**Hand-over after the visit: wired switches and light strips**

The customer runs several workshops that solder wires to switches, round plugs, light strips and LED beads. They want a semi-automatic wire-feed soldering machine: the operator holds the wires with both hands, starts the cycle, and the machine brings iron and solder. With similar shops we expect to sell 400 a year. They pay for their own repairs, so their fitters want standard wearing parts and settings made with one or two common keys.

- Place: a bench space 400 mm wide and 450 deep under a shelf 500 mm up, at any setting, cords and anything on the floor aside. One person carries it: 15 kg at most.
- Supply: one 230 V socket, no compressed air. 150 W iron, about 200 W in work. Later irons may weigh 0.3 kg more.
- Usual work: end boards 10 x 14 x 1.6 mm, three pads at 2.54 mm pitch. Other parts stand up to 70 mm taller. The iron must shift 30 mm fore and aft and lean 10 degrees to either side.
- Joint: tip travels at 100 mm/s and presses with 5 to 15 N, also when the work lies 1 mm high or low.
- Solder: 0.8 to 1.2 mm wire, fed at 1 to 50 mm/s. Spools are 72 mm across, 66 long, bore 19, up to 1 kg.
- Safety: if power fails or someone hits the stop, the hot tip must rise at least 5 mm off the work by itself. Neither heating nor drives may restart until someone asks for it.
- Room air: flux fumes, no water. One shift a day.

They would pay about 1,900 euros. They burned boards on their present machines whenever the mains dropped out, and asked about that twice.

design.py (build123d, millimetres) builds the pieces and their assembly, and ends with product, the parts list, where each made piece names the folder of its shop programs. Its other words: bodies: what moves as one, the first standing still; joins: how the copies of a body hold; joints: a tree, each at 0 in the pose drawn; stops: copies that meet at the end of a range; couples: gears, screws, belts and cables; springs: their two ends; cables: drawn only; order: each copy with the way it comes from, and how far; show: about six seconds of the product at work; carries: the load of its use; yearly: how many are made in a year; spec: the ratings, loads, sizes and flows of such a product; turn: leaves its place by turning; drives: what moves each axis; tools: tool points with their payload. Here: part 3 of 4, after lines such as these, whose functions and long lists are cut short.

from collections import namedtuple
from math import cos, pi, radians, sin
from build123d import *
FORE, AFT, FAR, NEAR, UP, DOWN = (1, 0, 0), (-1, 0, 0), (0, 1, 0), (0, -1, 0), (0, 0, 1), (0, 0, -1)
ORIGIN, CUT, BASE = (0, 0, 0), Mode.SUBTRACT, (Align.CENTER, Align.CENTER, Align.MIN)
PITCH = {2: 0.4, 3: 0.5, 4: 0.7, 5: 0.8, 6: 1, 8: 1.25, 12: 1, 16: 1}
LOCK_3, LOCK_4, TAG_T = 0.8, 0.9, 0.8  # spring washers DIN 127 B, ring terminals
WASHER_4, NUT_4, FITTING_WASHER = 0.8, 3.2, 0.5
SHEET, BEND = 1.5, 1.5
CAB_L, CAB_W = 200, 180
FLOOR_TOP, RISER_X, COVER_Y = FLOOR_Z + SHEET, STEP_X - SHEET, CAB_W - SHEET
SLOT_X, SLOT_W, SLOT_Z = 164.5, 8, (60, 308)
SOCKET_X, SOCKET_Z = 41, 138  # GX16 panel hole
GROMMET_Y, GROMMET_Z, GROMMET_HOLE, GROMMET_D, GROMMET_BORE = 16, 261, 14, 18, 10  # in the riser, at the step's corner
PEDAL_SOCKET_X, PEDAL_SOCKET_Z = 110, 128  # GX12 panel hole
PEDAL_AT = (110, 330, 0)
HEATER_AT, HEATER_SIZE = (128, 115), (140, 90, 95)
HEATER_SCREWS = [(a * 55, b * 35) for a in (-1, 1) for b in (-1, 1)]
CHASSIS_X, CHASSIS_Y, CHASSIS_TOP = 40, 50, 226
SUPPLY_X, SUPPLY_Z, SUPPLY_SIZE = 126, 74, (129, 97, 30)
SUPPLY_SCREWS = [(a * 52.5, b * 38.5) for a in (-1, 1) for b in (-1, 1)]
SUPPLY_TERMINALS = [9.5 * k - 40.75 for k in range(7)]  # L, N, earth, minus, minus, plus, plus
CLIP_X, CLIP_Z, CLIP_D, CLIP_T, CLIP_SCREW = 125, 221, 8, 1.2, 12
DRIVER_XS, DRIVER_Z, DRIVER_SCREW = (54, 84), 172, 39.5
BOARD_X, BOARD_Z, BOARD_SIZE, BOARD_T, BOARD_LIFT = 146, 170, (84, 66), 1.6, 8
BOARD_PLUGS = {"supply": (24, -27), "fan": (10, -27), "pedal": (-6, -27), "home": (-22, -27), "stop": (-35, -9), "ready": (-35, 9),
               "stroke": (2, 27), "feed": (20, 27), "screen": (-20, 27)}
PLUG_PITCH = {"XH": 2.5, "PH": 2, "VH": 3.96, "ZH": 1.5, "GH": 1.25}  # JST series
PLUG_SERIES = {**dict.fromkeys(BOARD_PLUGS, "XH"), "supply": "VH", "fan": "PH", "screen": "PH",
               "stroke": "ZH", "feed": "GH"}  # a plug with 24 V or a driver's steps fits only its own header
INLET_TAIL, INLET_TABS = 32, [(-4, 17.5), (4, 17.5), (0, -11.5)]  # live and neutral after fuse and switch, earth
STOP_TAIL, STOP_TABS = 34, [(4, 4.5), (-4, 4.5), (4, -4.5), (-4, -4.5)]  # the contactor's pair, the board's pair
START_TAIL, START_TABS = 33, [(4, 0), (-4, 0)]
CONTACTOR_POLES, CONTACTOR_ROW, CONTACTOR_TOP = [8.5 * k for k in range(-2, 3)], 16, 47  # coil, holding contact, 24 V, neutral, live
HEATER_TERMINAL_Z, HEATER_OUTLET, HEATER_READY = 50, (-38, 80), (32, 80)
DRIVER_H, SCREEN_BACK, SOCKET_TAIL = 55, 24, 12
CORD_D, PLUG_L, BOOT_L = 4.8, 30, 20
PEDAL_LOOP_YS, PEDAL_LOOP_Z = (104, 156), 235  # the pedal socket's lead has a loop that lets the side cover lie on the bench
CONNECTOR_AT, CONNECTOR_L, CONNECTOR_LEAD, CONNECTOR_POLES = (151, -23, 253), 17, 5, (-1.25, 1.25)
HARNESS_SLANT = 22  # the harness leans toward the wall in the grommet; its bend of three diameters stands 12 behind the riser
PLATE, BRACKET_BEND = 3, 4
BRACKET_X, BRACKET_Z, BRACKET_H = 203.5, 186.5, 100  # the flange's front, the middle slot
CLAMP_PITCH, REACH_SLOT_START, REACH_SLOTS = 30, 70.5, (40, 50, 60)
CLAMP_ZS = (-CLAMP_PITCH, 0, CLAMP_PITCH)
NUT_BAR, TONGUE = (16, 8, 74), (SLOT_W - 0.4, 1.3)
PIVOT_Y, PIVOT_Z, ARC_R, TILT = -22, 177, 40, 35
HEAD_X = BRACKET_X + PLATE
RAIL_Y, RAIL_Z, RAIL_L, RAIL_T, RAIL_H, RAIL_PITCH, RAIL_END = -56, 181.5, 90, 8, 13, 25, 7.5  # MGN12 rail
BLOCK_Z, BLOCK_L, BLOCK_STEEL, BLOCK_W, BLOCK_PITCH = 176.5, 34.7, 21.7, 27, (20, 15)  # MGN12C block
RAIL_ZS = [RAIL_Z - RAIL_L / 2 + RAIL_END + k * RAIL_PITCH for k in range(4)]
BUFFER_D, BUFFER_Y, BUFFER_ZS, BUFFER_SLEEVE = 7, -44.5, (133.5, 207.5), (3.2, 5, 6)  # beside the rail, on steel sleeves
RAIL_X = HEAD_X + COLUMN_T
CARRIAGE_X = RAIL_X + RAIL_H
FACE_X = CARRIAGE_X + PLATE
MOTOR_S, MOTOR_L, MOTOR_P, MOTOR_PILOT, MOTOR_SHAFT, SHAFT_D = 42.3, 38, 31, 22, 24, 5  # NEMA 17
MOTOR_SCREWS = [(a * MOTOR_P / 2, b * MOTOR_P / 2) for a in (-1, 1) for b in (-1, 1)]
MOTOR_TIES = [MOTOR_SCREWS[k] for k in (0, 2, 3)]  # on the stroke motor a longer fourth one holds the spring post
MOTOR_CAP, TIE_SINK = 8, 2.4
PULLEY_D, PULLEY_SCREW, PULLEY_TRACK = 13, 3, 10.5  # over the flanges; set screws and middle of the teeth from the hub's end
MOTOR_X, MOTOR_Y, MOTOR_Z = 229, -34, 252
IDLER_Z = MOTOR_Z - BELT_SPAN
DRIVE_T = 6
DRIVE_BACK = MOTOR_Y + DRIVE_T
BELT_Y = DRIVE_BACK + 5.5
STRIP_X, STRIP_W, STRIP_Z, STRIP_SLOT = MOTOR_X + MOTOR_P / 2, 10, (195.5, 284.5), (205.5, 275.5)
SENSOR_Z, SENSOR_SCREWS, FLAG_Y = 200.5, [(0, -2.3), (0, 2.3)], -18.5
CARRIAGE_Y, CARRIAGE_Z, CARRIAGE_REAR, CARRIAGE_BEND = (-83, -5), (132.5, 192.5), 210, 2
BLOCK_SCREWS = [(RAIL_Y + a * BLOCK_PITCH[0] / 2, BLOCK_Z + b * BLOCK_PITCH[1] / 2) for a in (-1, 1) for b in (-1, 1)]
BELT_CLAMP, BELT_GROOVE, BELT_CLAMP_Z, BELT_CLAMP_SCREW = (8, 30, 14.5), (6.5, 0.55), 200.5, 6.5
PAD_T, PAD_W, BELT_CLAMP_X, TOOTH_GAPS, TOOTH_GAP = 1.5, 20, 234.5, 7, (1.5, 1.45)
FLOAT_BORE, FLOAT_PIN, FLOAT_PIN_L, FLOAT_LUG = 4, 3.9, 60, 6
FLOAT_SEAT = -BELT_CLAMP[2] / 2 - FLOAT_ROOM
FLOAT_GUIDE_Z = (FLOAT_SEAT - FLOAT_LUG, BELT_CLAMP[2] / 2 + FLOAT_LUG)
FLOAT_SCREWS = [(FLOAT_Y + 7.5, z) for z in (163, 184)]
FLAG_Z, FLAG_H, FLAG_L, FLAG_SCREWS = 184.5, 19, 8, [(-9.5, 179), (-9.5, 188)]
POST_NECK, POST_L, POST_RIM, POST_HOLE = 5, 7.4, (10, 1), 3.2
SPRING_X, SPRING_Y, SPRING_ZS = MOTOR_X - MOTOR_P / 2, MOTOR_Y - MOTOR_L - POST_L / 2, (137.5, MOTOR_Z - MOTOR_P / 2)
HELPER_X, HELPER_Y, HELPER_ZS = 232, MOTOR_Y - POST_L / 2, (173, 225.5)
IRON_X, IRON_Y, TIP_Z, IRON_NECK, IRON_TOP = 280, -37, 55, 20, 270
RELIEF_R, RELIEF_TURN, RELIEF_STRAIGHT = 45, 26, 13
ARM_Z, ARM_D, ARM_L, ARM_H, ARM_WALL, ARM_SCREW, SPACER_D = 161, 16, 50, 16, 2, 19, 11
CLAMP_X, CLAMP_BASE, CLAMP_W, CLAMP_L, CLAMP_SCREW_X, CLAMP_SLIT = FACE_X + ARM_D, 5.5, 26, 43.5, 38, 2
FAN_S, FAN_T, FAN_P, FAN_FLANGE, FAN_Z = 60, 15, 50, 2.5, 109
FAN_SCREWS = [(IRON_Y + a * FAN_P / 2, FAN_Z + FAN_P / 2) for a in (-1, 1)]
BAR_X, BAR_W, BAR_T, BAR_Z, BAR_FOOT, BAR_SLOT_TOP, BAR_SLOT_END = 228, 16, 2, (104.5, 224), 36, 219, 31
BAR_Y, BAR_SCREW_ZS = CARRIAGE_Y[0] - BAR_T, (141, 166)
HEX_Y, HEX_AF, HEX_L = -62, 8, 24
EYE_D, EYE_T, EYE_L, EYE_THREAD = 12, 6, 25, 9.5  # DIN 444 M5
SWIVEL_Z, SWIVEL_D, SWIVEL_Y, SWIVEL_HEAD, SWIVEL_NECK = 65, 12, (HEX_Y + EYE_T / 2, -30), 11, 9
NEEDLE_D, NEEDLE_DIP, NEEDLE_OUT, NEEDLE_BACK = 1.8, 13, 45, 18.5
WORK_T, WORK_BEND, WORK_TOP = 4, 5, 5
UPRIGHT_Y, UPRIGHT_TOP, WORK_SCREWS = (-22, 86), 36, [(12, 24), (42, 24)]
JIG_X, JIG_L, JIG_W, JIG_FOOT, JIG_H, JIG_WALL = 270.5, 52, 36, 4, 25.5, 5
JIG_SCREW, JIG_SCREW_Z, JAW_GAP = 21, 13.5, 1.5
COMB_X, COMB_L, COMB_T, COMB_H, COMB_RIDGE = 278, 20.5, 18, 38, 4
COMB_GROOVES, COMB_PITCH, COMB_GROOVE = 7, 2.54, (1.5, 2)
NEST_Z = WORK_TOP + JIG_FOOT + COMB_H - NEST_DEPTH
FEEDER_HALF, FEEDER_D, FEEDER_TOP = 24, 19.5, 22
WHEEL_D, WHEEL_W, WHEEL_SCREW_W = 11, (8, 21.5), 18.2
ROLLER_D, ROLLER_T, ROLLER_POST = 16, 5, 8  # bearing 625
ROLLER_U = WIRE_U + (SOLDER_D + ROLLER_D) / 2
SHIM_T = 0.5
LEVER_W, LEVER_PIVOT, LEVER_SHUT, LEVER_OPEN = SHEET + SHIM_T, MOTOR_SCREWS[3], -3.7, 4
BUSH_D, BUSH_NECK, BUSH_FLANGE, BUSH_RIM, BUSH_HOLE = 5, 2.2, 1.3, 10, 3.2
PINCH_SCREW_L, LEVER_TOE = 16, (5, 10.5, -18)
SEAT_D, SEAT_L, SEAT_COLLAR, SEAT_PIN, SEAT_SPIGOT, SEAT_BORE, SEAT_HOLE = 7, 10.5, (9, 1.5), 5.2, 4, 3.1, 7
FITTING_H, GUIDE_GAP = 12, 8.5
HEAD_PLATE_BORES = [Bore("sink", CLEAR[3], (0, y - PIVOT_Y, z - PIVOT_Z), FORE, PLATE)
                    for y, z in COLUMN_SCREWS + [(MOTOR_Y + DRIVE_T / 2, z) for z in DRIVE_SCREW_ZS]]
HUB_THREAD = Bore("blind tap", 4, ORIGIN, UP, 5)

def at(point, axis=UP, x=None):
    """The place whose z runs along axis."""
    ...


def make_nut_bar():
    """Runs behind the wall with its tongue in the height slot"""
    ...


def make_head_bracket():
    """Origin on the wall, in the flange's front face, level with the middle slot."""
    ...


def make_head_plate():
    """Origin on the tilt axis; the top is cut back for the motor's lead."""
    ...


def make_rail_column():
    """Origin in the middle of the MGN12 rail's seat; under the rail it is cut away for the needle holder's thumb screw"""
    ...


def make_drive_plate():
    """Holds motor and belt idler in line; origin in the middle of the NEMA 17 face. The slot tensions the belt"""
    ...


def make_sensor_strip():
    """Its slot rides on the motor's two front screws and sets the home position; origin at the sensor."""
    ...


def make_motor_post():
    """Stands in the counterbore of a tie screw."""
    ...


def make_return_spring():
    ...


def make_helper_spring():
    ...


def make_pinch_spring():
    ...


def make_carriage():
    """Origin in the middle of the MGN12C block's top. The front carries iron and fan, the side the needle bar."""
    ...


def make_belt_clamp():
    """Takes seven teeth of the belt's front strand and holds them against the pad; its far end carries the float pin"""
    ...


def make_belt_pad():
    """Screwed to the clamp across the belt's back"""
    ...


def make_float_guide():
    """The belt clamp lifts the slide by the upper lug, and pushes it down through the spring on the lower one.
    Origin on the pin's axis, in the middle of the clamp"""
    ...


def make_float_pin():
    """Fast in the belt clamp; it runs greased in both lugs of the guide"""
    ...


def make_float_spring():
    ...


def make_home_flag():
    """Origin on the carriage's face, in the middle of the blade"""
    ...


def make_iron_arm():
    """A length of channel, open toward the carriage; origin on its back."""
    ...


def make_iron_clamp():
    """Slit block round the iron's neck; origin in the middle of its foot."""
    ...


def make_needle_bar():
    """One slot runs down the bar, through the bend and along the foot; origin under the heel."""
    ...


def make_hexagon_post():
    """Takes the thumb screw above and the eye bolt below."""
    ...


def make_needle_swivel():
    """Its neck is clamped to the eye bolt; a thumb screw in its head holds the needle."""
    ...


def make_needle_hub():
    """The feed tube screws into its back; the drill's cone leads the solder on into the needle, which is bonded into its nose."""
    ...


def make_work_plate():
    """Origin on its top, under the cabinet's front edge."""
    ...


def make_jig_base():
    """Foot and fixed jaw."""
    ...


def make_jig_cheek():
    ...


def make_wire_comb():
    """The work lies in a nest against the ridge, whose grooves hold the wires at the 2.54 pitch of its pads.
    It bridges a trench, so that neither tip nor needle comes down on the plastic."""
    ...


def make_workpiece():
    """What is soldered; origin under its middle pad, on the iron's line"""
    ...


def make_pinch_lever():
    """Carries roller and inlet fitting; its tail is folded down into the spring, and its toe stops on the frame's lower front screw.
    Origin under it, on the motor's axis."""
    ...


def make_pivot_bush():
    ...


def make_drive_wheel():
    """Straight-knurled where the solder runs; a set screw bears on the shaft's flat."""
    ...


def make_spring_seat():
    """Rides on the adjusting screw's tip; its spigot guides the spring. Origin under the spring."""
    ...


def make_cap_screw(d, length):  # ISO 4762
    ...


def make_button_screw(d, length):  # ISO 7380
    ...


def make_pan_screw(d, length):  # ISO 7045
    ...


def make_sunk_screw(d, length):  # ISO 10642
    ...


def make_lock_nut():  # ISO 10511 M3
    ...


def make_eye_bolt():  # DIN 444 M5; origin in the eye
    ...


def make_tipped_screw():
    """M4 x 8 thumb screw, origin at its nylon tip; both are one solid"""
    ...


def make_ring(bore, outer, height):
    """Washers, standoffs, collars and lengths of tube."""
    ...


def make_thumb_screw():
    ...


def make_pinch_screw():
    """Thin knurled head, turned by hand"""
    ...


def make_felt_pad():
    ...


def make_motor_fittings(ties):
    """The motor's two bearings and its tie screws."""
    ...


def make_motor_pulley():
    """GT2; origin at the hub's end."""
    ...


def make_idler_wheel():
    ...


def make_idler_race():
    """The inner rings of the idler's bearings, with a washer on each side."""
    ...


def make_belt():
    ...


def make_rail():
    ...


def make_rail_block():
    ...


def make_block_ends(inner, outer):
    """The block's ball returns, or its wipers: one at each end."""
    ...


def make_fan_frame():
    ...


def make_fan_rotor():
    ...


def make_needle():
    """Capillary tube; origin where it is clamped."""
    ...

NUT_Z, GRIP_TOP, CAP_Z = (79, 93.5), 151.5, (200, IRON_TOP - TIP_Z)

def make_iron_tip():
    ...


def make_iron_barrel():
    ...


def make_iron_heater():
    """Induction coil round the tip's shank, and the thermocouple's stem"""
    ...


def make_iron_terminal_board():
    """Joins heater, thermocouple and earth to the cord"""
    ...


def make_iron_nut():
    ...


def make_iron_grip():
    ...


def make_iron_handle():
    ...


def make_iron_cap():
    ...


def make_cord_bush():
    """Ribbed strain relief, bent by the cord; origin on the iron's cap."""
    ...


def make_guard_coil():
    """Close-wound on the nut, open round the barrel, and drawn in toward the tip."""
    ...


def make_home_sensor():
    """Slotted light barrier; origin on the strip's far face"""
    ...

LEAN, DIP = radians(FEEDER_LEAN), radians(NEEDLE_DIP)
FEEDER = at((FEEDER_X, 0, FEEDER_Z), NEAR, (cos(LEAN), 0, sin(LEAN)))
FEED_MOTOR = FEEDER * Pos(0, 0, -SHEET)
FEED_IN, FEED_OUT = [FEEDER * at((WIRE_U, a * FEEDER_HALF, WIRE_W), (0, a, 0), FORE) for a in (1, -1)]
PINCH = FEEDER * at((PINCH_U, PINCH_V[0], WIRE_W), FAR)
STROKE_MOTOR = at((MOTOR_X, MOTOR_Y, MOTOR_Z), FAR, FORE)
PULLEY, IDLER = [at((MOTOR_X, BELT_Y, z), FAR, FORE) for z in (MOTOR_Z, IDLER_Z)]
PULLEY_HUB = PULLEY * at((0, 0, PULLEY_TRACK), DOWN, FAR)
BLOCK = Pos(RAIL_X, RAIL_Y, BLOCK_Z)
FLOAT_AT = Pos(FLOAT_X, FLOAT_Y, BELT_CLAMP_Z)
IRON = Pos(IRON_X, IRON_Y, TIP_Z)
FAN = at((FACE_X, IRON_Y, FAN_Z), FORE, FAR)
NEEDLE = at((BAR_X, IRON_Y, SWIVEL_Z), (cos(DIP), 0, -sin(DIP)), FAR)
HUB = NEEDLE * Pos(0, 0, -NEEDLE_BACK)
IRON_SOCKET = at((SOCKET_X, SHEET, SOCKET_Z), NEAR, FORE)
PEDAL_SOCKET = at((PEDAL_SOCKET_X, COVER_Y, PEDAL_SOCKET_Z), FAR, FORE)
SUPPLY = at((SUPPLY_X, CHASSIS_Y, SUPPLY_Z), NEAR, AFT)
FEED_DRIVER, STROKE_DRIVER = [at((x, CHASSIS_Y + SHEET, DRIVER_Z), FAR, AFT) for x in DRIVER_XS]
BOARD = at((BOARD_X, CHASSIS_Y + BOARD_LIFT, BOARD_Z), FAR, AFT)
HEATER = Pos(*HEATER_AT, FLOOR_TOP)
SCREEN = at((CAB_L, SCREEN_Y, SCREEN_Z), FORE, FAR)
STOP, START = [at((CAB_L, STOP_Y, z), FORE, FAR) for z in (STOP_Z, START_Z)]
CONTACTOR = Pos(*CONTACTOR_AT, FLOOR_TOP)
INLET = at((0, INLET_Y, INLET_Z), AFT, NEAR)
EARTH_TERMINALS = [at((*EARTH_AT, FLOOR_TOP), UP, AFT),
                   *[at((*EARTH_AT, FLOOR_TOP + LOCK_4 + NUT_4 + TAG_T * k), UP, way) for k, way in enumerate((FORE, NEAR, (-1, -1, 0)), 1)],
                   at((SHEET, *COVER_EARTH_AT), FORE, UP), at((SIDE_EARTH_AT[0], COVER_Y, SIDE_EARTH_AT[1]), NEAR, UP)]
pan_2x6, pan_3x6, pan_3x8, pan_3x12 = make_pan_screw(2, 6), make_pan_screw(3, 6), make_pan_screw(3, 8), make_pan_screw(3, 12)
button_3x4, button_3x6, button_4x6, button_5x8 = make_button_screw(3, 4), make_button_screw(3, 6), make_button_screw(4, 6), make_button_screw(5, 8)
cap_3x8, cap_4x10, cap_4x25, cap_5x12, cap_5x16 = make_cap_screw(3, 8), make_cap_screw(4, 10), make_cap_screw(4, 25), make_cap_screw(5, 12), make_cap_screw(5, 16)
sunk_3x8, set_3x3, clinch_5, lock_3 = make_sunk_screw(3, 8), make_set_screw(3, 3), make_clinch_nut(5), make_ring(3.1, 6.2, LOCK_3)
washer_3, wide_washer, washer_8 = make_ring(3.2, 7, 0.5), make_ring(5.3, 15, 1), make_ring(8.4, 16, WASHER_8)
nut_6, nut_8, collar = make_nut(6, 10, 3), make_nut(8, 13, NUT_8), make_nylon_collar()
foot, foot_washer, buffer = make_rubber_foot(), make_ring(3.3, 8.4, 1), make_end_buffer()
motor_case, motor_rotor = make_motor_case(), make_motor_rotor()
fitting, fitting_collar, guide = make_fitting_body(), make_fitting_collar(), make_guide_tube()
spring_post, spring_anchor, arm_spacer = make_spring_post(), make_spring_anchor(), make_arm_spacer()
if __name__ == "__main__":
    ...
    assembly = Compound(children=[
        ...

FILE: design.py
        *[FEEDER * Pos(u, v, SHEET) * pan_3x6 for u, v in MOTOR_SCREWS[::2]],  # Feeder screw
        FEEDER * Pos(*MOTOR_SCREWS[1], SHEET + 0.5 + LOCK_3) * pan_3x8,  # Upper feeder screw-1
        FEEDER * Pos(*MOTOR_SCREWS[1], SHEET + 0.5) * lock_3,  # Feeder lock washer-1
        FEEDER * Pos(*MOTOR_SCREWS[1], SHEET) * washer_3,  # Feeder washer-1
        FEEDER * Pos(0, 0, WHEEL_W[0]) * make_drive_wheel(),  # Drive wheel-1
        FEEDER * at((0, 5, WHEEL_SCREW_W), FAR) * set_3x3,  # Wheel set screw-1
        FEEDER * Pos(*LEVER_PIVOT, SHEET) * make_ring(5.05, 10, SHIM_T),  # Lever shim-1
        FEEDER * Pos(0, 0, LEVER_W) * make_pinch_lever(),  # Pinch lever-1
        FEEDER * Pos(*LEVER_PIVOT, SHEET) * make_pivot_bush(),  # Pivot bush-1
        FEEDER * Pos(*LEVER_PIVOT, SHEET + BUSH_NECK + BUSH_FLANGE) * make_button_screw(3, 10),  # Pivot screw-1
        FEEDER * Pos(ROLLER_U, 0, LEVER_W) * make_ring(5, 7.1, ROLLER_POST),  # Roller standoff-1
        FEEDER * Pos(ROLLER_U, 0, LEVER_W + ROLLER_POST) * make_ring(5, 8.5, ROLLER_T),  # Pinch roller inner ring-1
        FEEDER * Pos(ROLLER_U, 0, LEVER_W + ROLLER_POST) * make_ring(8.56, ROLLER_D, ROLLER_T),  # Pinch roller outer ring-1
        FEEDER * Pos(ROLLER_U, 0, LEVER_W + ROLLER_POST + ROLLER_T) * make_ring(5.05, 8, SHIM_T),  # Roller shim-1
        FEEDER * Pos(ROLLER_U, 0, LEVER_W + ROLLER_POST + ROLLER_T + SHIM_T) * make_button_screw(5, 12),  # Roller screw-1
        PINCH * make_spring_seat(),  # Spring seat-1
        PINCH * make_pinch_spring(),  # Pinch spring-1
        PINCH * at((0, 0, SEAT_HOLE - SEAT_L - PINCH_SCREW_L), DOWN) * make_pinch_screw(),  # Pinch screw-1
        *[place * fitting for place in (FEED_IN, FEED_OUT)],  # Tube fitting
        *[place * fitting_collar for place in (FEED_IN, FEED_OUT)],  # Fitting collar
        *[place * Pos(0, 0, -SHEET - washer - 3) * nut_6 for place, washer in ((FEED_IN, 0), (FEED_OUT, FITTING_WASHER))],  # Fitting nut
        FEED_OUT * Pos(0, 0, -SHEET - FITTING_WASHER) * make_ring(6.1, 12, FITTING_WASHER),  # Fitting washer-1
        *[place * Pos(0, 0, GUIDE_GAP - FEEDER_HALF) * guide for place in (FEED_IN, FEED_OUT)],  # Guide tube

        Pos(SLOT_X, SHEET, BRACKET_Z) * make_nut_bar(),  # Nut bar-1
        *[at((SLOT_X, SHEET + NUT_BAR[1], BRACKET_Z + a * CLAMP_PITCH / 2), FAR) * make_felt_pad() for a in (-1, 1)],  # Felt pad
        Pos(BRACKET_X, 0, BRACKET_Z) * make_head_bracket(),  # Head bracket-1
        *[at((SLOT_X, -PLATE, BRACKET_Z + z), NEAR) * wide_washer for z in CLAMP_ZS],  # Bracket washer
        *[at((SLOT_X, -PLATE - 1, BRACKET_Z + z), NEAR) * cap_5x12 for z in CLAMP_ZS],  # Bracket screw
        *[at((BRACKET_X - PLATE, y, PIVOT_Z), AFT) * wide_washer for y in (PIVOT_Y, PIVOT_Y - ARC_R)],  # Tilt washer
        at((BRACKET_X - PLATE - 1, PIVOT_Y, PIVOT_Z), AFT) * make_cap_screw(5, 10),  # Tilt pivot screw-1
        at((BRACKET_X - PLATE - 1, PIVOT_Y - ARC_R, PIVOT_Z), AFT) * cap_5x16,  # Tilt screw-1
        Pos(BRACKET_X, PIVOT_Y, PIVOT_Z) * make_head_plate(),  # Head plate-1
        at((HEAD_X, PIVOT_Y, PIVOT_Z), FORE) * clinch_5,  # Tilt clinch nut-1
        Pos(RAIL_X, RAIL_Y, RAIL_Z) * make_rail_column(),  # Rail column-1
        Pos(MOTOR_X, MOTOR_Y, MOTOR_Z) * make_drive_plate(),  # Drive plate-1
        *[Pos(BRACKET_X, PIVOT_Y, PIVOT_Z) * at(bore.at, AFT) * sunk_3x8 for bore in HEAD_PLATE_BORES],  # Head plate screw

        Pos(RAIL_X, RAIL_Y, RAIL_Z) * make_rail(),  # Rail-1
        *[at((RAIL_X + 3.5, RAIL_Y, z), FORE) * cap_3x8 for z in RAIL_ZS],  # Rail screw
        *[at((RAIL_X, BUFFER_Y, z), FORE) * make_ring(*BUFFER_SLEEVE) for z in BUFFER_ZS],  # Buffer sleeve
        *[at((RAIL_X, BUFFER_Y, z), FORE) * buffer for z in BUFFER_ZS],  # End buffer
        *[at((RAIL_X + BUFFER_SLEEVE[2], BUFFER_Y, z), FORE) * pan_3x12 for z in BUFFER_ZS],  # Buffer screw
        STROKE_MOTOR * motor_case,  # Stroke motor stator-1
        STROKE_MOTOR * make_motor_fittings(MOTOR_TIES),  # Stroke motor bearings-1
        STROKE_MOTOR * motor_rotor,  # Stroke motor rotor-1
        STROKE_MOTOR * Pos(*MOTOR_SCREWS[0], DRIVE_T) * make_button_screw(3, 10),  # Motor screw-1
        *[STROKE_MOTOR * Pos(x, y, DRIVE_T + SHEET) * lock_3 for x, y in MOTOR_SCREWS[2:]],  # Strip lock washer
        *[STROKE_MOTOR * Pos(x, y, DRIVE_T + SHEET + LOCK_3) * pan_3x12 for x, y in MOTOR_SCREWS[2:]],  # Strip screw
        PULLEY_HUB * make_motor_pulley(),  # Motor pulley-1
        PULLEY_HUB * at((5, 0, PULLEY_SCREW), FORE) * set_3x3,  # Pulley set screw-1
        PULLEY_HUB * at((0, 5.5, PULLEY_SCREW), FAR) * set_3x3,  # Pulley set screw-2
        PULLEY * make_belt(),  # Belt-1
        IDLER * make_idler_race(),  # Idler race-1
        IDLER * make_idler_wheel(),  # Idler pulley-1
        IDLER * Pos(0, 0, BELT_Y - DRIVE_BACK) * make_button_screw(3, 22),  # Idler screw-1
        at((MOTOR_X, MOTOR_Y, IDLER_Z), NEAR) * washer_3,  # Idler washer-1
        at((MOTOR_X, MOTOR_Y - 0.5, IDLER_Z), NEAR, FORE) * make_lock_nut(),  # Idler nut-1
        Pos(STRIP_X, DRIVE_BACK, SENSOR_Z) * make_sensor_strip(),  # Sensor strip-1
        Pos(STRIP_X, DRIVE_BACK + SHEET, SENSOR_Z) * make_home_sensor(),  # Home sensor-1
        *[at((STRIP_X + x, DRIVE_BACK, SENSOR_Z + z), NEAR) * pan_2x6 for x, z in SENSOR_SCREWS],  # Sensor screw
        at((SPRING_X, MOTOR_Y - MOTOR_L + TIE_SINK, SPRING_ZS[1]), NEAR) * make_motor_post(),  # Motor post-1
        at((HELPER_X, MOTOR_Y, HELPER_ZS[1]), NEAR) * spring_post,  # Spring post-1
        at((SPRING_X, MOTOR_Y - MOTOR_L - POST_L - 1, SPRING_ZS[1]), NEAR) * make_pan_screw(3, 45),  # Motor post screw-1
        at((HELPER_X, MOTOR_Y - POST_L - 1, HELPER_ZS[1]), NEAR) * pan_3x12,  # Post screw-1
        Pos(SPRING_X, SPRING_Y, SPRING_ZS[0] - POST_NECK / 2) * make_return_spring(),  # Return spring-1
        Pos(HELPER_X, HELPER_Y, HELPER_ZS[0] - POST_NECK / 2) * make_helper_spring(),  # Helper spring-1

        BLOCK * make_rail_block(),  # Rail block-1
        BLOCK * make_block_ends(BLOCK_STEEL, BLOCK_L - 4),  # Block ball returns-1
        BLOCK * make_block_ends(BLOCK_L - 4, BLOCK_L),  # Block wipers-1
        Pos(CARRIAGE_X, RAIL_Y, BLOCK_Z) * make_carriage(),  # Carriage-1
        *[at((FACE_X, y, z), FORE) * make_sunk_screw(3, 6) for y, z in BLOCK_SCREWS],  # Block screw
        Pos(BELT_CLAMP_X + PAD_T, BELT_Y, BELT_CLAMP_Z) * make_belt_pad(),  # Belt pad-1
        Pos(BELT_CLAMP_X, BELT_Y, BELT_CLAMP_Z) * make_belt_clamp(),  # Belt clamp-1
        *[at((BELT_CLAMP_X + PAD_T, BELT_Y + a * BELT_CLAMP_SCREW, BELT_CLAMP_Z), FORE) * pan_3x8 for a in (-1, 1)],  # Belt clamp screw
        FLOAT_AT * make_float_guide(),  # Float guide-1
        *[at((FACE_X, y, z), FORE) * make_button_screw(3, 10) for y, z in FLOAT_SCREWS],  # Float guide screw
        FLOAT_AT * Pos(0, 0, FLOAT_GUIDE_Z[0]) * make_float_pin(),  # Float pin-1
        FLOAT_AT * at((0, FLOAT_PIN / 2 + 3, 0), FAR) * set_3x3,  # Float set screw-1
        FLOAT_AT * Pos(0, 0, FLOAT_SEAT) * make_float_spring(),  # Float spring-1
        Pos(FACE_X, FLAG_Y, FLAG_Z) * make_home_flag(),  # Home flag-1
        *[at((FACE_X + SHEET, y, z), FORE) * make_button_screw(3, 5) for y, z in FLAG_SCREWS],  # Flag screw
        at((SPRING_X, CARRIAGE_Y[0], SPRING_ZS[0]), NEAR) * washer_3,  # Anchor washer-1
        at((SPRING_X, CARRIAGE_Y[0] - 0.5, SPRING_ZS[0]), NEAR) * pan_3x12,  # Anchor screw-1
        at((FACE_X, HELPER_Y, HELPER_ZS[0]), FORE) * pan_3x12,  # Anchor screw-2
        at((SPRING_X, CARRIAGE_Y[0] + PLATE, SPRING_ZS[0]), FAR) * spring_anchor,  # Spring anchor-1
        at((CARRIAGE_X, HELPER_Y, HELPER_ZS[0]), AFT) * spring_anchor,  # Spring anchor-2
        FAN * make_fan_frame(),  # Fan frame-1
        FAN * make_fan_rotor(),  # Fan rotor-1
        *[at((FACE_X + FAN_FLANGE, y, z), FORE) * washer_3 for y, z in FAN_SCREWS],  # Fan washer
        *[at((FACE_X + FAN_FLANGE + 0.5, y, z), FORE) * button_3x6 for y, z in FAN_SCREWS],  # Fan screw
        Pos(CLAMP_X, IRON_Y, ARM_Z) * make_iron_arm(),  # Iron arm-1
        *[at((FACE_X, IRON_Y + a * ARM_SCREW, ARM_Z), FORE) * arm_spacer for a in (-1, 1)],  # Arm spacer
        *[at((CARRIAGE_X, IRON_Y + a * ARM_SCREW, ARM_Z), AFT) * make_sunk_screw(4, 8) for a in (-1, 1)],  # Spacer screw
        Pos(CLAMP_X, IRON_Y, ARM_Z) * make_iron_clamp(),  # Iron clamp-1
        *[at((CLAMP_X + CLAMP_BASE, IRON_Y + a * ARM_SCREW, ARM_Z), FORE) * make_cap_screw(4, 14) for a in (-1, 1)],  # Arm screw
        at((CLAMP_X + CLAMP_SCREW_X, IRON_Y + CLAMP_W / 2, ARM_Z), FAR) * cap_4x25,  # Iron clamp screw-1
        IRON * make_iron_heater(),  # Iron heater-1
        IRON * make_iron_grip(),  # Iron grip-1
        IRON * make_iron_handle(),  # Iron handle-1
        IRON * make_iron_cap(),  # Iron cap-1
        Pos(IRON_X, IRON_Y, IRON_TOP) * make_cord_bush(),  # Iron cord bush-1
        IRON * make_iron_terminal_board(),  # Iron terminal board-1
        IRON * make_iron_barrel(),  # Iron barrel-1
        IRON * make_iron_tip(),  # Iron tip-1
        IRON * make_iron_nut(),  # Iron nut-1
        IRON * make_guard_coil(),  # Iron guard coil-1

        Pos(BAR_X, BAR_Y, BAR_Z[0]) * make_needle_bar(),  # Needle bar-1
        *[at((BAR_X, BAR_Y, z), NEAR) * button_5x8 for z in BAR_SCREW_ZS],  # Needle bar screw
        *[at((BAR_X, CARRIAGE_Y[0] + PLATE, z), FAR) * clinch_5 for z in BAR_SCREW_ZS],  # Carriage clinch nut
        Pos(BAR_X, HEX_Y, BAR_Z[0]) * make_hexagon_post(),  # Hexagon post-1
        Pos(BAR_X, HEX_Y, BAR_Z[0] + BAR_T) * make_thumb_screw(),  # Thumb screw-1
        at((BAR_X, SWIVEL_Y[1], SWIVEL_Z), NEAR, FORE) * make_needle_swivel(),  # Needle swivel-1
        Pos(BAR_X, HEX_Y, SWIVEL_Z) * make_eye_bolt(),  # Eye bolt-1
        at((BAR_X, HEX_Y - EYE_T / 2, SWIVEL_Z), NEAR) * make_button_screw(5, 12),  # Swivel screw-1
        at((BAR_X, IRON_Y + NEEDLE_D / 2, SWIVEL_Z), FAR) * make_tipped_screw(),  # Swivel set screw-1
        NEEDLE * make_needle(),  # Needle-1
        HUB * make_needle_hub(),  # Needle hub-1
        HUB * make_ring(2, 4, HUB_THREAD.depth),  # Feed tube end-1

        Pos(CAB_L, 0, WORK_TOP) * make_work_plate(),  # Work plate-1
        *[at((CAB_L + WORK_T, y, z), FORE) * make_ring(4.3, 9, WASHER_4) for y, z in WORK_SCREWS],  # Work plate washer
        *[at((CAB_L + WORK_T + WASHER_4, y, z), FORE) * cap_4x10 for y, z in WORK_SCREWS],  # Work plate screw
        Pos(JIG_X, IRON_Y, WORK_TOP) * make_jig_base(),  # Jig base-1
        *[at((JIG_X + a * JIG_SCREW, IRON_Y, WORK_TOP - WORK_T), DOWN) * sunk_3x8 for a in (-1, 1)],  # Jig base screw
        Pos(COMB_X, IRON_Y, WORK_TOP + JIG_FOOT) * make_wire_comb(),  # Wire comb-1
        Pos(COMB_X + COMB_PITCH, IRON_Y, NEST_Z) * make_workpiece(),  # Workpiece-1
        Pos(JIG_X, IRON_Y - COMB_T / 2, WORK_TOP + JIG_SCREW_Z) * make_jig_cheek(),  # Jig cheek-1
        *[at((JIG_X + a * JIG_SCREW, IRON_Y - COMB_T / 2 - PLATE, WORK_TOP + JIG_SCREW_Z), NEAR) * cap_4x25 for a in (-1, 1)],  # Jig clamp screw
    ])


# ================================================================ Parts list

def made(name, material, finish):
    return {name: {"folder": name.lower().replace(" ", "_"), "material": material, "finish": finish}}


def standard(what, *names, finish="zinc steel"):
    return {name: {"bought": what, "finish": finish} for name in names}


def unit(what, *parts):
    """The parts of one bought unit: (name, material, finish, grams, threads ...)."""
    return {name: {"bought": what, "material": material, "finish": finish, "grams": grams, **({"threads": threads} if threads else {})}
            for name, material, finish, grams, *threads in parts}


def thread(d, start, way, length, male=False):
    return {"male": male, "d": d, "pitch": PITCH[d], "from": start, "to": tuple(Vector(start) + Vector(way) * length)}


def motor(axis):
    taps = [thread(3, (x, y, 0), DOWN, MOTOR_CAP) for x, y in MOTOR_SCREWS]
    return unit(f"NEMA 17 stepper motor 42 x 38, 1.8 deg, 1.5 A, 0.4 N m, D shaft 5 ({axis.lower()})",
                (f"{axis} motor stator", "laminated steel", "black paint", 185, *taps),
                (f"{axis} motor bearings", "steel", "stainless steel", 16),
                (f"{axis} motor rotor", "steel", "ground steel", 64))


STEEL, STAINLESS, TURNING_STEEL = "steel DC01", "stainless steel 304", "free-cutting steel 11SMnPb30"
ALU_SHEET, ALU_BAR, WHITE = "aluminium 5052-H32", "aluminium 6061-T6", "#e3e9ed paint"
PIECES = {
    **made("Cabinet shell", STEEL, WHITE),
    **made("Step deck", STEEL, WHITE),
    **made("Spindle doubler", STEEL, WHITE),
    **made("Slot guard", STEEL, "#5d6b74 paint"),
    **made("Rear cover", STEEL, WHITE),
    **made("Side cover", STEEL, WHITE),
    **made("Chassis plate", "galvanised steel DX51D", "zinc steel"),
    **made("Wall liner", "PC V0", "black plastic"),
    **made("Controller board", "FR4", "green plastic"),
    **made("Nut bar", "mild steel S235", "zinc steel"),
    **made("Head bracket", ALU_SHEET, "aluminium"),
    **made("Head plate", ALU_SHEET, "aluminium"),
    **made("Rail column", ALU_BAR, "aluminium"),
    **made("Drive plate", ALU_BAR, "aluminium"),
    **made("Sensor strip", STEEL, "blackened steel"),
    **made("Spring post", TURNING_STEEL, "zinc steel"),
    **made("Motor post", TURNING_STEEL, "zinc steel"),
    **made("End buffer", "acetal (POM)", "white plastic"),
    **made("Spring anchor", TURNING_STEEL, "zinc steel"),
    **made("Return spring", "spring steel", "steel"),
    **made("Helper spring", "spring steel", "steel"),
    **made("Float spring", "spring steel", "steel"),
    **made("Pinch spring", STAINLESS, "stainless steel"),
    **made("Carriage", STEEL, WHITE),
    **made("Belt clamp", ALU_BAR, "aluminium"),
    **made("Belt pad", STAINLESS, "stainless steel"),
    **made("Float guide", ALU_BAR, "aluminium"),
    **made("Float pin", STAINLESS, "stainless steel"),
    **made("Home flag", STEEL, "dark grey paint"),
    **made("Iron arm", "aluminium 6063-T6", "aluminium"),
    **made("Arm spacer", TURNING_STEEL, "nickel"),
    **made("Iron clamp", ALU_BAR, "aluminium"),
    **made("Needle bar", STAINLESS, "polished stainless steel"),
    **made("Hexagon post", TURNING_STEEL, "nickel"),
    **made("Needle swivel", TURNING_STEEL, "nickel"),
    **made("Needle hub", "brass C360", "nickel"),
    **made("Work plate", ALU_SHEET, "aluminium"),
    **made("Jig base", ALU_BAR, "aluminium"),
    **made("Jig cheek", ALU_SHEET, "aluminium"),
    **made("Wire comb", "PTFE", "white plastic"),
    **made("Feeder frame", STAINLESS, "polished stainless steel"),
    **made("Pinch lever", STAINLESS, "polished stainless steel"),
    **made("Pivot bush", "brass C360", "nickel"),
    **made("Drive wheel", "brass C360", "brass"),
    **made("Spring seat", TURNING_STEEL, "nickel"),
    **made("Spool sleeve", STAINLESS, "stainless steel"),

    **standard("CLINCH M3", "Shell clinch nut", "Cover clinch nut", "Guard clinch nut", "Chassis clinch nut", "Inlet clinch nut"),
    **standard("CLINCH M4", "Work plate clinch nut", "Clip clinch nut", "Contactor clinch nut"),
    **standard("CLINCH M5", "Tilt clinch nut", "Carriage clinch nut"),
    **standard("STUD M4x16", "Earth stud"),
    **standard("STANDOFF M3x8", "Board standoff"),
    **standard("STANDOFF M5x8", "Roller standoff", finish="stainless steel"),  # the hardened kind, for stainless sheet
    **standard("ISO7045 M2x6", "Sensor screw", finish="blackened steel"),
    **standard("ISO7045 M3x6", "Rear cover screw", "Side cover screw", "Foot screw", "Board screw", "Feeder screw"),
    **standard("ISO7045 M3x8", "Driver screw", "Upper feeder screw", "Belt clamp screw"),
    **standard("ISO7045 M3x12", "Post screw", "Anchor screw", "Strip screw", "Buffer screw"),
    **standard("ISO7380 M3x4", "Supply screw"),  # the supply allows 2 mm of screw in its base
    **standard("ISO7380 M3x5", "Flag screw"),
    **standard("ISO7380 M3x6", "Chassis screw", "Guard screw", "Fan screw"),
    **standard("ISO7380 M3x10", "Pivot screw", "Motor screw", "Float guide screw"),
    **standard("ISO7380 M4x6", "Station screw", "Clip screw"),
    **standard("ISO7380 M5x8", "Needle bar screw"),
    **standard("ISO7380 M5x12", "Roller screw", "Swivel screw"),
    **standard("ISO7380 M3x22", "Idler screw"),
    **standard("ISO4762 M3x8", "Rail screw"),
    **standard("ISO4762 M4x10", "Work plate screw", "Contactor screw"),
    **standard("ISO4762 M4x14", "Arm screw"),
    **standard("ISO4762 M4x25", "Iron clamp screw", "Jig clamp screw"),
    **standard("ISO4762 M5x10", "Tilt pivot screw"),
    **standard("ISO4762 M5x12", "Bracket screw", finish="blackened steel"),
    **standard("ISO4762 M5x16", "Tilt screw"),
    **standard("ISO10642 M3x6", "Block screw"),
    **standard("ISO10642 M3x8", "Touchscreen screw", "Head plate screw", "Jig base screw", "Inlet screw"),
    **standard("ISO10642 M4x8", "Spacer screw"),
    **standard("ISO4026 M3x3", "Wheel set screw", "Pulley set screw", "Float set screw"),
    **standard("ISO4017 M8x110", "Spindle bolt"),
    **standard("ISO4032 M4", "Earth nut"),
    **standard("ISO10511 M3", "Idler nut"),
    **standard("ISO4035 M6", "Fitting nut"),
    **standard("ISO4035 M8", "Spindle nut"),
    **standard("ISO7089 M3", "Feeder washer", "Anchor washer", "Fan washer", "Idler washer"),
    **standard("ISO7089 M4", "Work plate washer"),
    **standard("ISO7089 M8", "Spindle washer"),
    **standard("BEARING 625", "Pinch roller inner ring", "Pinch roller outer ring", finish="ground steel"),

    **unit("large washer ISO7093 M5, 15 x 1, black", ("Bracket washer", "steel", "blackened steel", 1.2)),
    **unit("large washer ISO7093 M5, 15 x 1, zinc steel", ("Tilt washer", "steel", "zinc steel", 1.2)),
    **unit("spring lock washer M8, DIN 7980, square section, 8.1 x 12.7 x 2", ("Spindle lock washer", "spring steel", "zinc steel", 1.2)),
    **unit("shim ring 5 x 10 x 0.5, steel, DIN 988", ("Lever shim", "steel", "steel", 0.2)),
    **unit("shim ring 5 x 8 x 0.5, steel", ("Roller shim", "steel", "steel", 0.1)),
    **unit("shim ring 6 x 12 x 0.5, steel, DIN 988", ("Fitting washer", "steel", "steel", 0.3)),
    **unit("steel spacer 3.2 x 5 x 6", ("Buffer sleeve", "steel", "zinc steel", 0.5)),
    **unit("self-adhesive felt pad 10 x 1", ("Felt pad", "felt", "grey felt", 0.1)),
    **unit("light strip end board 10 x 14 x 1.6, three tinned pads", ("Workpiece", "FR4", "white plastic", 0.4)),
    **unit("nylon spacer 8.2 x 14 x 5.7", ("Spindle collar", "PA6", "white plastic", 0.6)),
    **unit("nylon P-clip 8 mm, 10 wide, M4, black", ("Cable clip", "PA6", "black plastic", 0.8)),
    **{name: entry for place in ("Supply", "Feeder", "Strip")
       for name, entry in unit("spring lock washer M3, DIN 127 B, 3.1 x 6.2 x 0.8", (f"{place} lock washer", "spring steel", "zinc steel", 0.1)).items()},
    **unit("spring lock washer M4, DIN 127 B, 4.1 x 7.6 x 0.9", ("Earth lock washer", "spring steel", "zinc steel", 0.2)),
    **unit("eye bolt DIN 444 M5x25", ("Eye bolt", "stainless steel", "stainless steel", 6, thread(5, (0, 0, EYE_L), DOWN, EYE_THREAD, True))),
    **unit("knurled thumb screw with nylon tip M4x8, head 12", ("Swivel set screw", "steel", "nickel", 2.8, thread(4, (0, 0, 1), UP, 7, True))),
    **unit("tapered cabinet foot 15 x 10 with steel washer, for M3", ("Foot", "rubber", "black rubber", 1.5), ("Foot washer", "zinc steel", "zinc steel", 0.4)),
    **unit("rubber grommet for a 14 mm hole, 14 x 10, 1.5 mm panel", ("Grommet", "rubber", "black rubber", 1.1)),
    **unit("insulated ring lug for M4, flat underside, 0.5 to 1.5 mm2", ("Earth terminal", "tinned copper", "tin", 0.6)),
    **unit("enclosed power supply 230 V to 24 V 108 W, 4.5 A, 129 x 97 x 30",
           ("Power supply", "aluminium", "aluminium", 340, *[thread(3, (x, y, 0), UP, 4) for x, y in SUPPLY_SCREWS])),
    **unit("step and direction stepper driver 24 V, 2.2 A peak, 86 x 55 x 20", ("Stepper driver", "aluminium", "black paint", 110)),
    **unit("high-frequency soldering station 230 V 150 W, 50 to 500 C, with isolating transformer, thermostat, thermal fuse and ready contact",
           ("Soldering station", "steel", "grey paint", 2800, *[thread(4, (x, y, 0), UP, 8) for x, y in HEATER_SCREWS])),
    **unit("serial touchscreen 4.3 inch, 24 V 3 W", ("Touchscreen", "ABS V0", "dark grey plastic", 220), ("Touchscreen glass", "glass", "#1c2c48 plastic", 30)),
    **unit("emergency stop button 16 mm, 30 mm head, twist release, 2 NC, 250 V 5 A",
           ("Emergency stop body", "PA6", "black plastic", 10, thread(16, (0, 0, -0.5), DOWN, 9, True)),
           ("Emergency stop button", "PA6", "red plastic", 6), ("Emergency stop nut", "PA6", "grey plastic", 1.5, thread(16, ORIGIN, UP, 2))),
    **unit("start push button 16 mm, momentary, 1 NO, 24 V 3 A",
           ("Start button body", "stainless steel", "stainless steel", 12, thread(16, (0, 0, -0.5), DOWN, 14, True)),
           ("Start button", "stainless steel", "stainless steel", 3), ("Start button nut", "brass", "nickel", 1.4, thread(16, ORIGIN, UP, 2))),
    **unit("miniature contactor, 3 poles 9 A 400 V and 1 NO auxiliary contact, coil 24 V DC 3 W with suppressor, 45 x 58 x 57", ("Contactor", "PA6-GF30 V0", "grey plastic", 225)),
    **unit("IEC appliance inlet with switch and fuse, C14, 10 A, screwed", ("Mains inlet", "PA6", "black plastic", 28)),
    **unit("GX16 panel socket with nut, 5 pins, 5 A",
           ("Iron socket", "zinc", "nickel", 12, thread(16, ORIGIN, UP, 11.5, True)), ("Iron socket nut", "brass", "nickel", 1.4, thread(16, ORIGIN, UP, 2))),
    **unit("GX aviation plug GX16-5 with boot, 5 A", ("Iron plug", "zinc", "nickel", 22, thread(16, (0, 0, 4.5), UP, 7)), ("Iron plug boot", "rubber", "black rubber", 1.2)),
    **unit("GX12 panel socket with nut, 2 pins, 5 A",
           ("Pedal socket", "zinc", "nickel", 7, thread(12, ORIGIN, UP, 11.5, True)), ("Pedal socket nut", "brass", "nickel", 1, thread(12, ORIGIN, UP, 2))),
    **unit("GX aviation plug GX12-2, 5 mm cable, 5 A", ("Pedal plug", "zinc", "nickel", 13, thread(12, (0, 0, 4.5), UP, 7))),
    **unit("flat foot switch, one closing contact, 5 A", ("Foot switch", "ABS", "black plastic", 76), ("Foot switch tread", "ABS", "grey plastic", 25)),
    **unit("latched wire-to-wire plug and socket, 2 poles, 2.5 pitch, 3 A", ("Fan connector", "PA6", "white plastic", 0.8)),
    **unit("spool of flux-cored solder wire 1 mm, 900 g", ("Spool reel", "PS", "#17945f plastic", 45), ("Solder winding", "tin", "#b4b2a8 tin", 900)),
    **unit("soldering tip, conical, 8 shank", ("Spare slim tip", "copper", "chrome", 19)),
    **unit("soldering tip, broad, 4.5 shank", ("Spare broad tip", "copper", "chrome", 12)),
    **unit("hexagon key ISO 2936, 4 mm, long", ("Large hex key", "steel", "#4a2622 paint", 14)),
    **unit("hexagon key ISO 2936, 3 mm, long", ("Small hex key", "steel", "#4a2622 paint", 7)),
    **motor("Feed"),
    **motor("Stroke"),
    **unit("stepper motor tie screw M3 x 45, pan head with cross recess", ("Motor post screw", "steel", "zinc steel", 2.5, thread(3, ORIGIN, DOWN, 45, True))),
    **unit("miniature push-in fitting M6, 4 mm tube, bored through",
           ("Tube fitting", "brass", "nickel", 4, thread(6, ORIGIN, DOWN, 6, True)), ("Fitting collar", "acetal (POM)", "black plastic", 0.2)),
    **unit("PTFE tube 4 x 2", ("Guide tube", "PTFE", "white plastic", 0.6)),
    **unit("PTFE tube 4 x 2, end threaded M4", ("Feed tube end", "PTFE", "white plastic", 0.1, thread(4, ORIGIN, UP, HUB_THREAD.depth, True))),
    **unit("profile rail and carriage miniature 12 (MGN12C), 90 long, 2.84 kN", ("Rail", "bearing steel", "ground steel", 65),
           ("Rail block", "bearing steel", "ground steel", 30, *[thread(3, (RAIL_H, y - RAIL_Y, z - BLOCK_Z), AFT, 3.5) for y, z in BLOCK_SCREWS]),
           ("Block ball returns", "acetal (POM)", "#1d4a38 plastic", 3), ("Block wipers", "acetal (POM)", "#b3201f plastic", 1)),
    **unit("timing pulley GT2, 16 teeth, 6 mm belt, bore 5",
           ("Motor pulley", "aluminium 6061", "aluminium", 3.3, thread(3, (0, 2.5, PULLEY_SCREW), FAR, 4), thread(3, (2.5, 0, PULLEY_SCREW), FORE, 4))),
    **unit("idler pulley GT2 on ball bearings, 16 teeth, 6 mm belt, bore 3", ("Idler pulley", "aluminium 6061", "aluminium", 2), ("Idler race", "bearing steel", "steel", 1)),
    **unit("timing belt GT2, 2 mm pitch, 6 wide, endless, 272 long, 136 teeth", ("Belt", "rubber", "black rubber", 2.1)),
    **unit("slotted optical home switch 5 to 24 V, NPN output", ("Home sensor", "PBT", "black plastic", 2, *[thread(2, (x, 0, z), FAR, 5.3) for x, z in SENSOR_SCREWS])),
    **unit("axial fan 60 x 60 x 15, 24 V 2 W, 28 m3/h", ("Fan frame", "PBT-GF30", "black plastic", 22), ("Fan rotor", "PBT-GF30", "black plastic", 14)),
    **unit("high-frequency soldering iron 36 V 150 W with thermocouple, flat tip and guard coil",
           ("Iron grip", "PA6-GF30", "black plastic", 14, thread(16, (0, 0, NUT_Z[1]), DOWN, 11.5, True)),
           ("Iron handle", "PA6-GF30", "#4c4d50 plastic", 9), ("Iron cap", "PA6", "#1f6470 plastic", 2), ("Iron cord bush", "rubber", "black rubber", 2),
           ("Iron terminal board", "FR4", "green plastic", 2), ("Iron heater", "ceramic", "white ceramic", 8),
           ("Iron barrel", "stainless steel", "stainless steel", 11), ("Iron tip", "copper", "tin", 13),
           ("Iron nut", "bakelite", "black plastic", 6, thread(16, (0, 0, NUT_Z[1]), DOWN, 11.5)), ("Iron guard coil", "spring steel", "blackened steel", 11)),
    **unit("knurled thumb screw M5x10, head 16", ("Thumb screw", "steel", "nickel", 12, thread(5, ORIGIN, DOWN, 10, True))),
    **unit("knurled thumb screw M3x16, head 12", ("Pinch screw", "steel", "nickel", 3, thread(3, ORIGIN, DOWN, PINCH_SCREW_L, True))),
    **unit("stainless capillary tube 15 G thin wall, 1.8 x 1.52, 55 long", ("Needle", "stainless steel", "stainless steel", 0.4)),
}
for name in ("Belt", "Grommet"):
    PIECES[name]["flexible"] = True
PIECES["Workpiece"]["prop"] = True


# ================================================================ Cables

def spot(place, *point):
    return tuple((place * Pos(*point)).position)


def cord(d, finish, *through):
    return {"d": d, "finish": finish, "through": [[body, tuple(point), tuple(Vector(way).normalized())] for body, point, way in through]}


def laid(d, *corners):
    """The stations of a lead that is laid from corner to corner in the cabinet, with bends of over three diameters."""
    points = [Vector(p) for p in corners]
    ways = [(b - a).normalized() for a, b in zip(points, points[1:])]
    stations = [("frame", points[0], ways[0])]
    for corner, before, after in zip(points[1:], ways, ways[1:]):
        setback = 3.4 * d * (after - before).length / (after + before).length
        stations += [("frame", corner - before * setback, before), ("frame", corner + after * setback, after)]
    return stations + [("frame", points[-1], ways[-1])]


def lead(d, colour, *corners):
    return cord(d, f"{colour} plastic", *laid(d, *corners))


def off(point, x=None, y=None, z=None):
    """The point, moved to another x, y or z."""
    return tuple(old if new is None else new for old, new in zip(point, (x, y, z)))


def bridge(d, colour, start, end, y):
    """A lead between two terminals that both face the side cover."""
    return lead(d, colour, start, off(start, y=y), off(end, y=y), end)


def harness(d, across, up, loop, start, x, y):
    """From its plug through the clip, round a service loop that lets the head be set, and out by the grommet.
    across, up: its place in the bundle."""
    clip = (CLIP_X, CHASSIS_Y + SHEET + CLIP_T + CLIP_D / 2 + across, CLIP_Z + up)
    way = Vector(AFT).rotate(Axis.Z, HARNESS_SLANT)
    middle = Vector(RISER_X + SHEET / 2, GROMMET_Y - across, GROMMET_Z + up)
    before, top = tuple(middle - way * 28), 300 + loop
    return laid(d, start, off(start, y=y), off(clip, x=x, y=y), off(clip, x=x), off(clip, x=160 + loop), off(clip, x=160 + loop, z=top),
                off(before, z=top), before, middle + way * 4) + [("frame", (99.5 + across, 1.5, GROMMET_Z - 1.5 + up), (0, -1, -0.1))]


def poles(name):
    """Pins 2 and 1 of a two-pole header on the board."""
    x, y = BOARD_PLUGS[name]
    return [spot(BOARD, x + a * PLUG_PITCH[PLUG_SERIES[name]] / 2, y, BOARD_T) for a in (1, -1)]


def control(tab, terminal, y, z):
    """From a button's tab along the side cover to the contactor."""
    return lead(1.6, "red", tab, off(tab, x=150), (135, y, z), off(terminal, y=y, z=z), off(terminal, z=z), terminal)


INLET_L, INLET_N, INLET_PE = [spot(INLET, x, y, -INLET_TAIL) for x, y in INLET_TABS]
STOP_IN, STOP_OUT, *STOP_SIGNAL = [spot(STOP, x, y, -STOP_TAIL) for x, y in STOP_TABS]
START_OUT, START_IN = [spot(START, x, y, -START_TAIL) for x, y in START_TABS]
(COIL_MINUS, HOLD_IN, DRIVES_IN, N_IN, L_IN), (COIL_PLUS, HOLD_OUT, DRIVES_OUT, N_OUT, L_OUT) = [
    [spot(CONTACTOR, x, a * CONTACTOR_ROW, CONTACTOR_TOP - 1) for x in CONTACTOR_POLES] for a in (-1, 1)]
STATION_IN = [spot(HEATER, -HEATER_SIZE[0] / 2 - 4, y, HEATER_TERMINAL_Z + 7) for y in (10, 0, -10)]
STATION_OUT, STATION_READY = [spot(HEATER, -HEATER_SIZE[0] / 2 - 8, *socket) for socket in (HEATER_OUTLET, HEATER_READY)]
SUPPLY_AT = [spot(SUPPLY, SUPPLY_SIZE[0] / 2 - 5.2, y, 18.3) for y in SUPPLY_TERMINALS]
EARTH_IN, EARTH_ON, EARTH_SUPPLY, EARTH_STRAP, EARTH_COVER, EARTH_SIDE = [spot(place, 17, 0, 2.2) for place in EARTH_TERMINALS]
PLUG = {name: spot(BOARD, x, y, BOARD_T) for name, (x, y) in BOARD_PLUGS.items()}
BOARD_PLUS, BOARD_MINUS = poles("supply")
FEED_PHASES, STROKE_PHASES = [spot(place, 0, -3, DRIVER_H) for place in (FEED_DRIVER, STROKE_DRIVER)]
FEED_STEPS, STROKE_STEPS = [spot(place, 0, 22, DRIVER_H) for place in (FEED_DRIVER, STROKE_DRIVER)]
DRIVER_MINUS, DRIVER_PLUS = [spot(FEED_DRIVER, 2, y, DRIVER_H) for y in (-28, -22)]
MOTOR_SOCKET = (-MOTOR_S / 2 - 3, 0, 5.5 - MOTOR_L)
CONNECTOR_IN, CONNECTOR_OUT = [spot(Pos(CONNECTOR_AT), a * (CONNECTOR_L / 2 + CONNECTOR_LEAD), 0, 0) for a in (-1, 1)]
SCREEN_PORT, PEDAL_PINS, IRON_PINS = spot(SCREEN, 20, -20, -SCREEN_BACK), spot(PEDAL_SOCKET, 0, 0, -7.5), spot(IRON_SOCKET, 0, 0, -7.5)
BUSH_TURN = radians(RELIEF_TURN)
BUSH_END = (IRON_X - RELIEF_R * (1 - cos(BUSH_TURN)), IRON_Y, IRON_TOP + RELIEF_STRAIGHT + RELIEF_R * sin(BUSH_TURN))
V_UP, V_DOWN, AIM = (-sin(LEAN), 0, cos(LEAN)), (sin(LEAN), 0, -cos(LEAN)), (cos(DIP), 0, -sin(DIP))

MAINS = ("brown", "blue")

CABLES = [
    # Mains: from the inlet, round a loop that lets the rear cover be set aside, to contactor and 24 V supply; from the contactor to the soldering station
    *[lead(2, colour, tab, off(tab, x=x), off(tab, x=x, z=z), off(pole, y=tab[1], z=z), off(pole, z=z), pole)
      for colour, tab, pole, x, z in zip(MAINS, (INLET_L, INLET_N), (L_IN, N_IN), (100, 96), (124, 120))],
    *[lead(2, colour, pole, off(pole, z=z), off(pole, x=x, y=62, z=z), off(end, x=x), end) for colour, pole, end, x, z in zip(MAINS, (L_IN, N_IN), SUPPLY_AT, (36, 31), (78, 74))],
    *[lead(2, colour, pole, off(pole, z=z), off(end, z=z), end) for colour, pole, end, z in zip(MAINS, (L_OUT, N_OUT), STATION_IN[:0:-1], (80, 85))],
    # Earth: from the inlet, with the longest loop, to the floor stud, and to the rear cover; from the floor stud to station, supply and side cover
    lead(2, "green", INLET_PE, off(INLET_PE, x=116), off(INLET_PE, x=116, z=112), (60, 152, 112), off(EARTH_IN, x=19.5, z=60), off(EARTH_IN, x=19.5), EARTH_IN),
    lead(2, "green", INLET_PE, off(INLET_PE, y=EARTH_COVER[1]), off(EARTH_COVER, z=INLET_PE[2]), EARTH_COVER),
    lead(2, "green", EARTH_ON, off(EARTH_ON, x=76), off(EARTH_ON, x=76, z=116), off(STATION_IN[0], z=116), STATION_IN[0]),
    lead(2, "green", EARTH_SUPPLY, off(EARTH_SUPPLY, y=138), off(EARTH_SUPPLY, y=138, z=92), (17, 70, 92), off(SUPPLY_AT[2], x=22), SUPPLY_AT[2]),
    lead(2, "green", EARTH_STRAP, off(EARTH_STRAP, x=27, y=147), (27, 147, 84), off(EARTH_SIDE, z=84), EARTH_SIDE),
    # Stop circuit, 24 V: stop button, start button with the holding contact across it, coil
    control(STOP_IN, DRIVES_IN, 172, 113),
    lead(1.6, "red", STOP_OUT, off(STOP_OUT, x=158), off(START_IN, x=158), START_IN),
    control(START_IN, HOLD_IN, 170, 111),
    control(START_OUT, COIL_PLUS, 174, 109),
    lead(1.6, "red", HOLD_OUT, off(HOLD_OUT, x=HOLD_OUT[0] + 5, z=76), off(COIL_PLUS, x=COIL_PLUS[0] - 3, z=76), COIL_PLUS),
    lead(1.6, "black", COIL_MINUS, off(COIL_MINUS, z=SUPPLY_AT[4][2]), off(SUPPLY_AT[4], x=COIL_MINUS[0]), SUPPLY_AT[4]),
    # 24 V: through the contactor to the feed driver, on to the stroke driver; and straight to the board
    lead(1.6, "red", SUPPLY_AT[5], off(SUPPLY_AT[5], x=DRIVES_IN[0]), off(DRIVES_IN, z=SUPPLY_AT[5][2]), DRIVES_IN),
    lead(1.6, "red", DRIVES_OUT, off(DRIVES_OUT, z=134), off(DRIVER_PLUS, y=DRIVES_OUT[1]), DRIVER_PLUS),
    lead(1.6, "black", SUPPLY_AT[3], off(SUPPLY_AT[3], x=26), off(SUPPLY_AT[3], x=26, z=DRIVER_MINUS[2]), off(DRIVER_MINUS, x=26, y=114), off(DRIVER_MINUS, y=114), DRIVER_MINUS),
    *[bridge(1.6, colour, spot(FEED_DRIVER, -2, y, DRIVER_H), spot(STROKE_DRIVER, 0, y, DRIVER_H), 114) for colour, y in (("black", -28), ("red", -22))],
    *[lead(1.6, colour, start, off(start, x=34), off(start, x=34, y=61), off(end, y=61, z=start[2]), off(end, y=61, z=114), off(end, y=80, z=128), off(end, y=80), end)
      for colour, start, end in (("black", SUPPLY_AT[4], BOARD_MINUS), ("red", SUPPLY_AT[6], BOARD_PLUS))],
    # Signals: stop button, the station's ready contact, step and direction, touchscreen, pedal
    *[lead(1.4, "grey", pin, off(pin, y=100), off(tab, x=x, y=125), off(tab, x=x), tab)
      for pin, tab, x in zip(poles("stop"), STOP_SIGNAL, (152, 155))],
    lead(3, "grey", PLUG["ready"], off(PLUG["ready"], y=110), (140, 143, 190), (110, 147, 135), off(STATION_READY, x=37, z=135), off(STATION_READY, x=37), STATION_READY),
    bridge(3, "grey", PLUG["feed"], FEED_STEPS, 134),
    bridge(3, "grey", PLUG["stroke"], STROKE_STEPS, 118),
    lead(3, "grey", PLUG["screen"], off(PLUG["screen"], y=90), off(SCREEN_PORT, x=160, z=230), off(SCREEN_PORT, x=160), SCREEN_PORT),
    lead(3, "grey", PLUG["pedal"], off(PLUG["pedal"], y=PEDAL_LOOP_YS[0]), off(PLUG["pedal"], y=PEDAL_LOOP_YS[0], z=PEDAL_LOOP_Z),
         off(PEDAL_PINS, y=PEDAL_LOOP_YS[1], z=PEDAL_LOOP_Z), off(PEDAL_PINS, y=PEDAL_LOOP_YS[1]), PEDAL_PINS),
    cord(4.5, "black rubber", ("frame", spot(PEDAL_SOCKET, 0, 0, PLUG_L), FAR), ("frame", (PEDAL_SOCKET_X, 262, 70), (0, 0.4, -1)), ("frame", off(PEDAL_AT, z=14), FAR)),
    # Motors; the harness slides out through the grommet as the head is raised, but is drawn fast there
    lead(3.5, "black", FEED_PHASES, off(FEED_PHASES, y=120), off(FEED_PHASES, x=22, y=120), spot(FEED_MOTOR, -41, 0, MOTOR_SOCKET[2]), spot(FEED_MOTOR, *MOTOR_SOCKET)),
    cord(4.5, "black rubber", *harness(4.5, 0, 1.7, 0, STROKE_PHASES, DRIVER_XS[1], 126),
         ("frame", (116, -16, 259.5), (1, -0.05, -0.1)), ("frame", (136, -17, 257), (1, 0, -0.1)), ("frame", (156, -16, 255), FORE), ("bracket", (180, -42, 253.5), (0.1, -1, 0)), ("head", spot(STROKE_MOTOR, *MOTOR_SOCKET), FORE)),
    # The harness's sleeve, which the fan's leads leave by a slit
    cord(8.5, "black rubber", ("frame", (114, -16, 258), (1, -0.05, -0.1)), ("frame", (137, -17, 255.5), (1, 0, -0.1))),
    # Fan, by way of the white connector, and home sensor
    cord(3, "black rubber", *harness(3, -1.55, -1.8, 5, PLUG["fan"], 100, 92), ("frame", (116, -17.5, 256), (1, -0.1, -0.1)), ("frame", CONNECTOR_IN, FORE)),
    *[cord(1.4, f"{colour} plastic", *[("frame", spot(Pos(end), 0, 0, z), FORE) for end in ends])
      for colour, z in zip(("red", "black"), CONNECTOR_POLES) for ends in ((CONNECTOR_IN, CONNECTOR_AT), (CONNECTOR_AT, CONNECTOR_OUT))],
    cord(3.4, "black rubber", ("frame", CONNECTOR_OUT, FORE), ("frame", (178, -21, 258), (1, 0.3, 0.5)), ("head", (202, -15, 268), (1, 0.1, 0.35)), ("head", (242, -14, 278), FORE),
         ("head", (276, -14, 246), (0.3, 0.1, -1)), ("slide", (280, -8, 207), (-0.1, 0.1, -1)), ("slide", (269, -4, 170), (-0.45, 0, -1)),
         ("slide", spot(FAN, FAN_P / 2 + 4.5, FAN_P / 2, FAN_T / 2), (-0.4, -0.6, -0.7))),
    cord(3, "black rubber", *harness(3, 1.55, -1.8, 9, PLUG["home"], 105, 84),
         ("frame", (116, -14.5, 256), (1, -0.05, -0.1)), ("frame", (136, -15, 253.5), (1, 0, -0.1)), ("frame", (162, -12, 252), (1, 0, 0.15)), ("head", (204, -8, 264), (1, 0.1, 0.1)), ("head", (247.5, -4, 235), DOWN),
         ("head", (247.5, -4, SENSOR_Z + 9), DOWN), ("head", (247.5, DRIVE_BACK + SHEET + 13.5, SENSOR_Z), NEAR)),
    # Iron: station to socket, then the cord from the plug in one loop and over the head
    lead(4, "black", STATION_OUT, off(STATION_OUT, x=33), off(STATION_OUT, x=33, z=SOCKET_Z), (33, 44, SOCKET_Z), off(IRON_PINS, y=26), IRON_PINS),
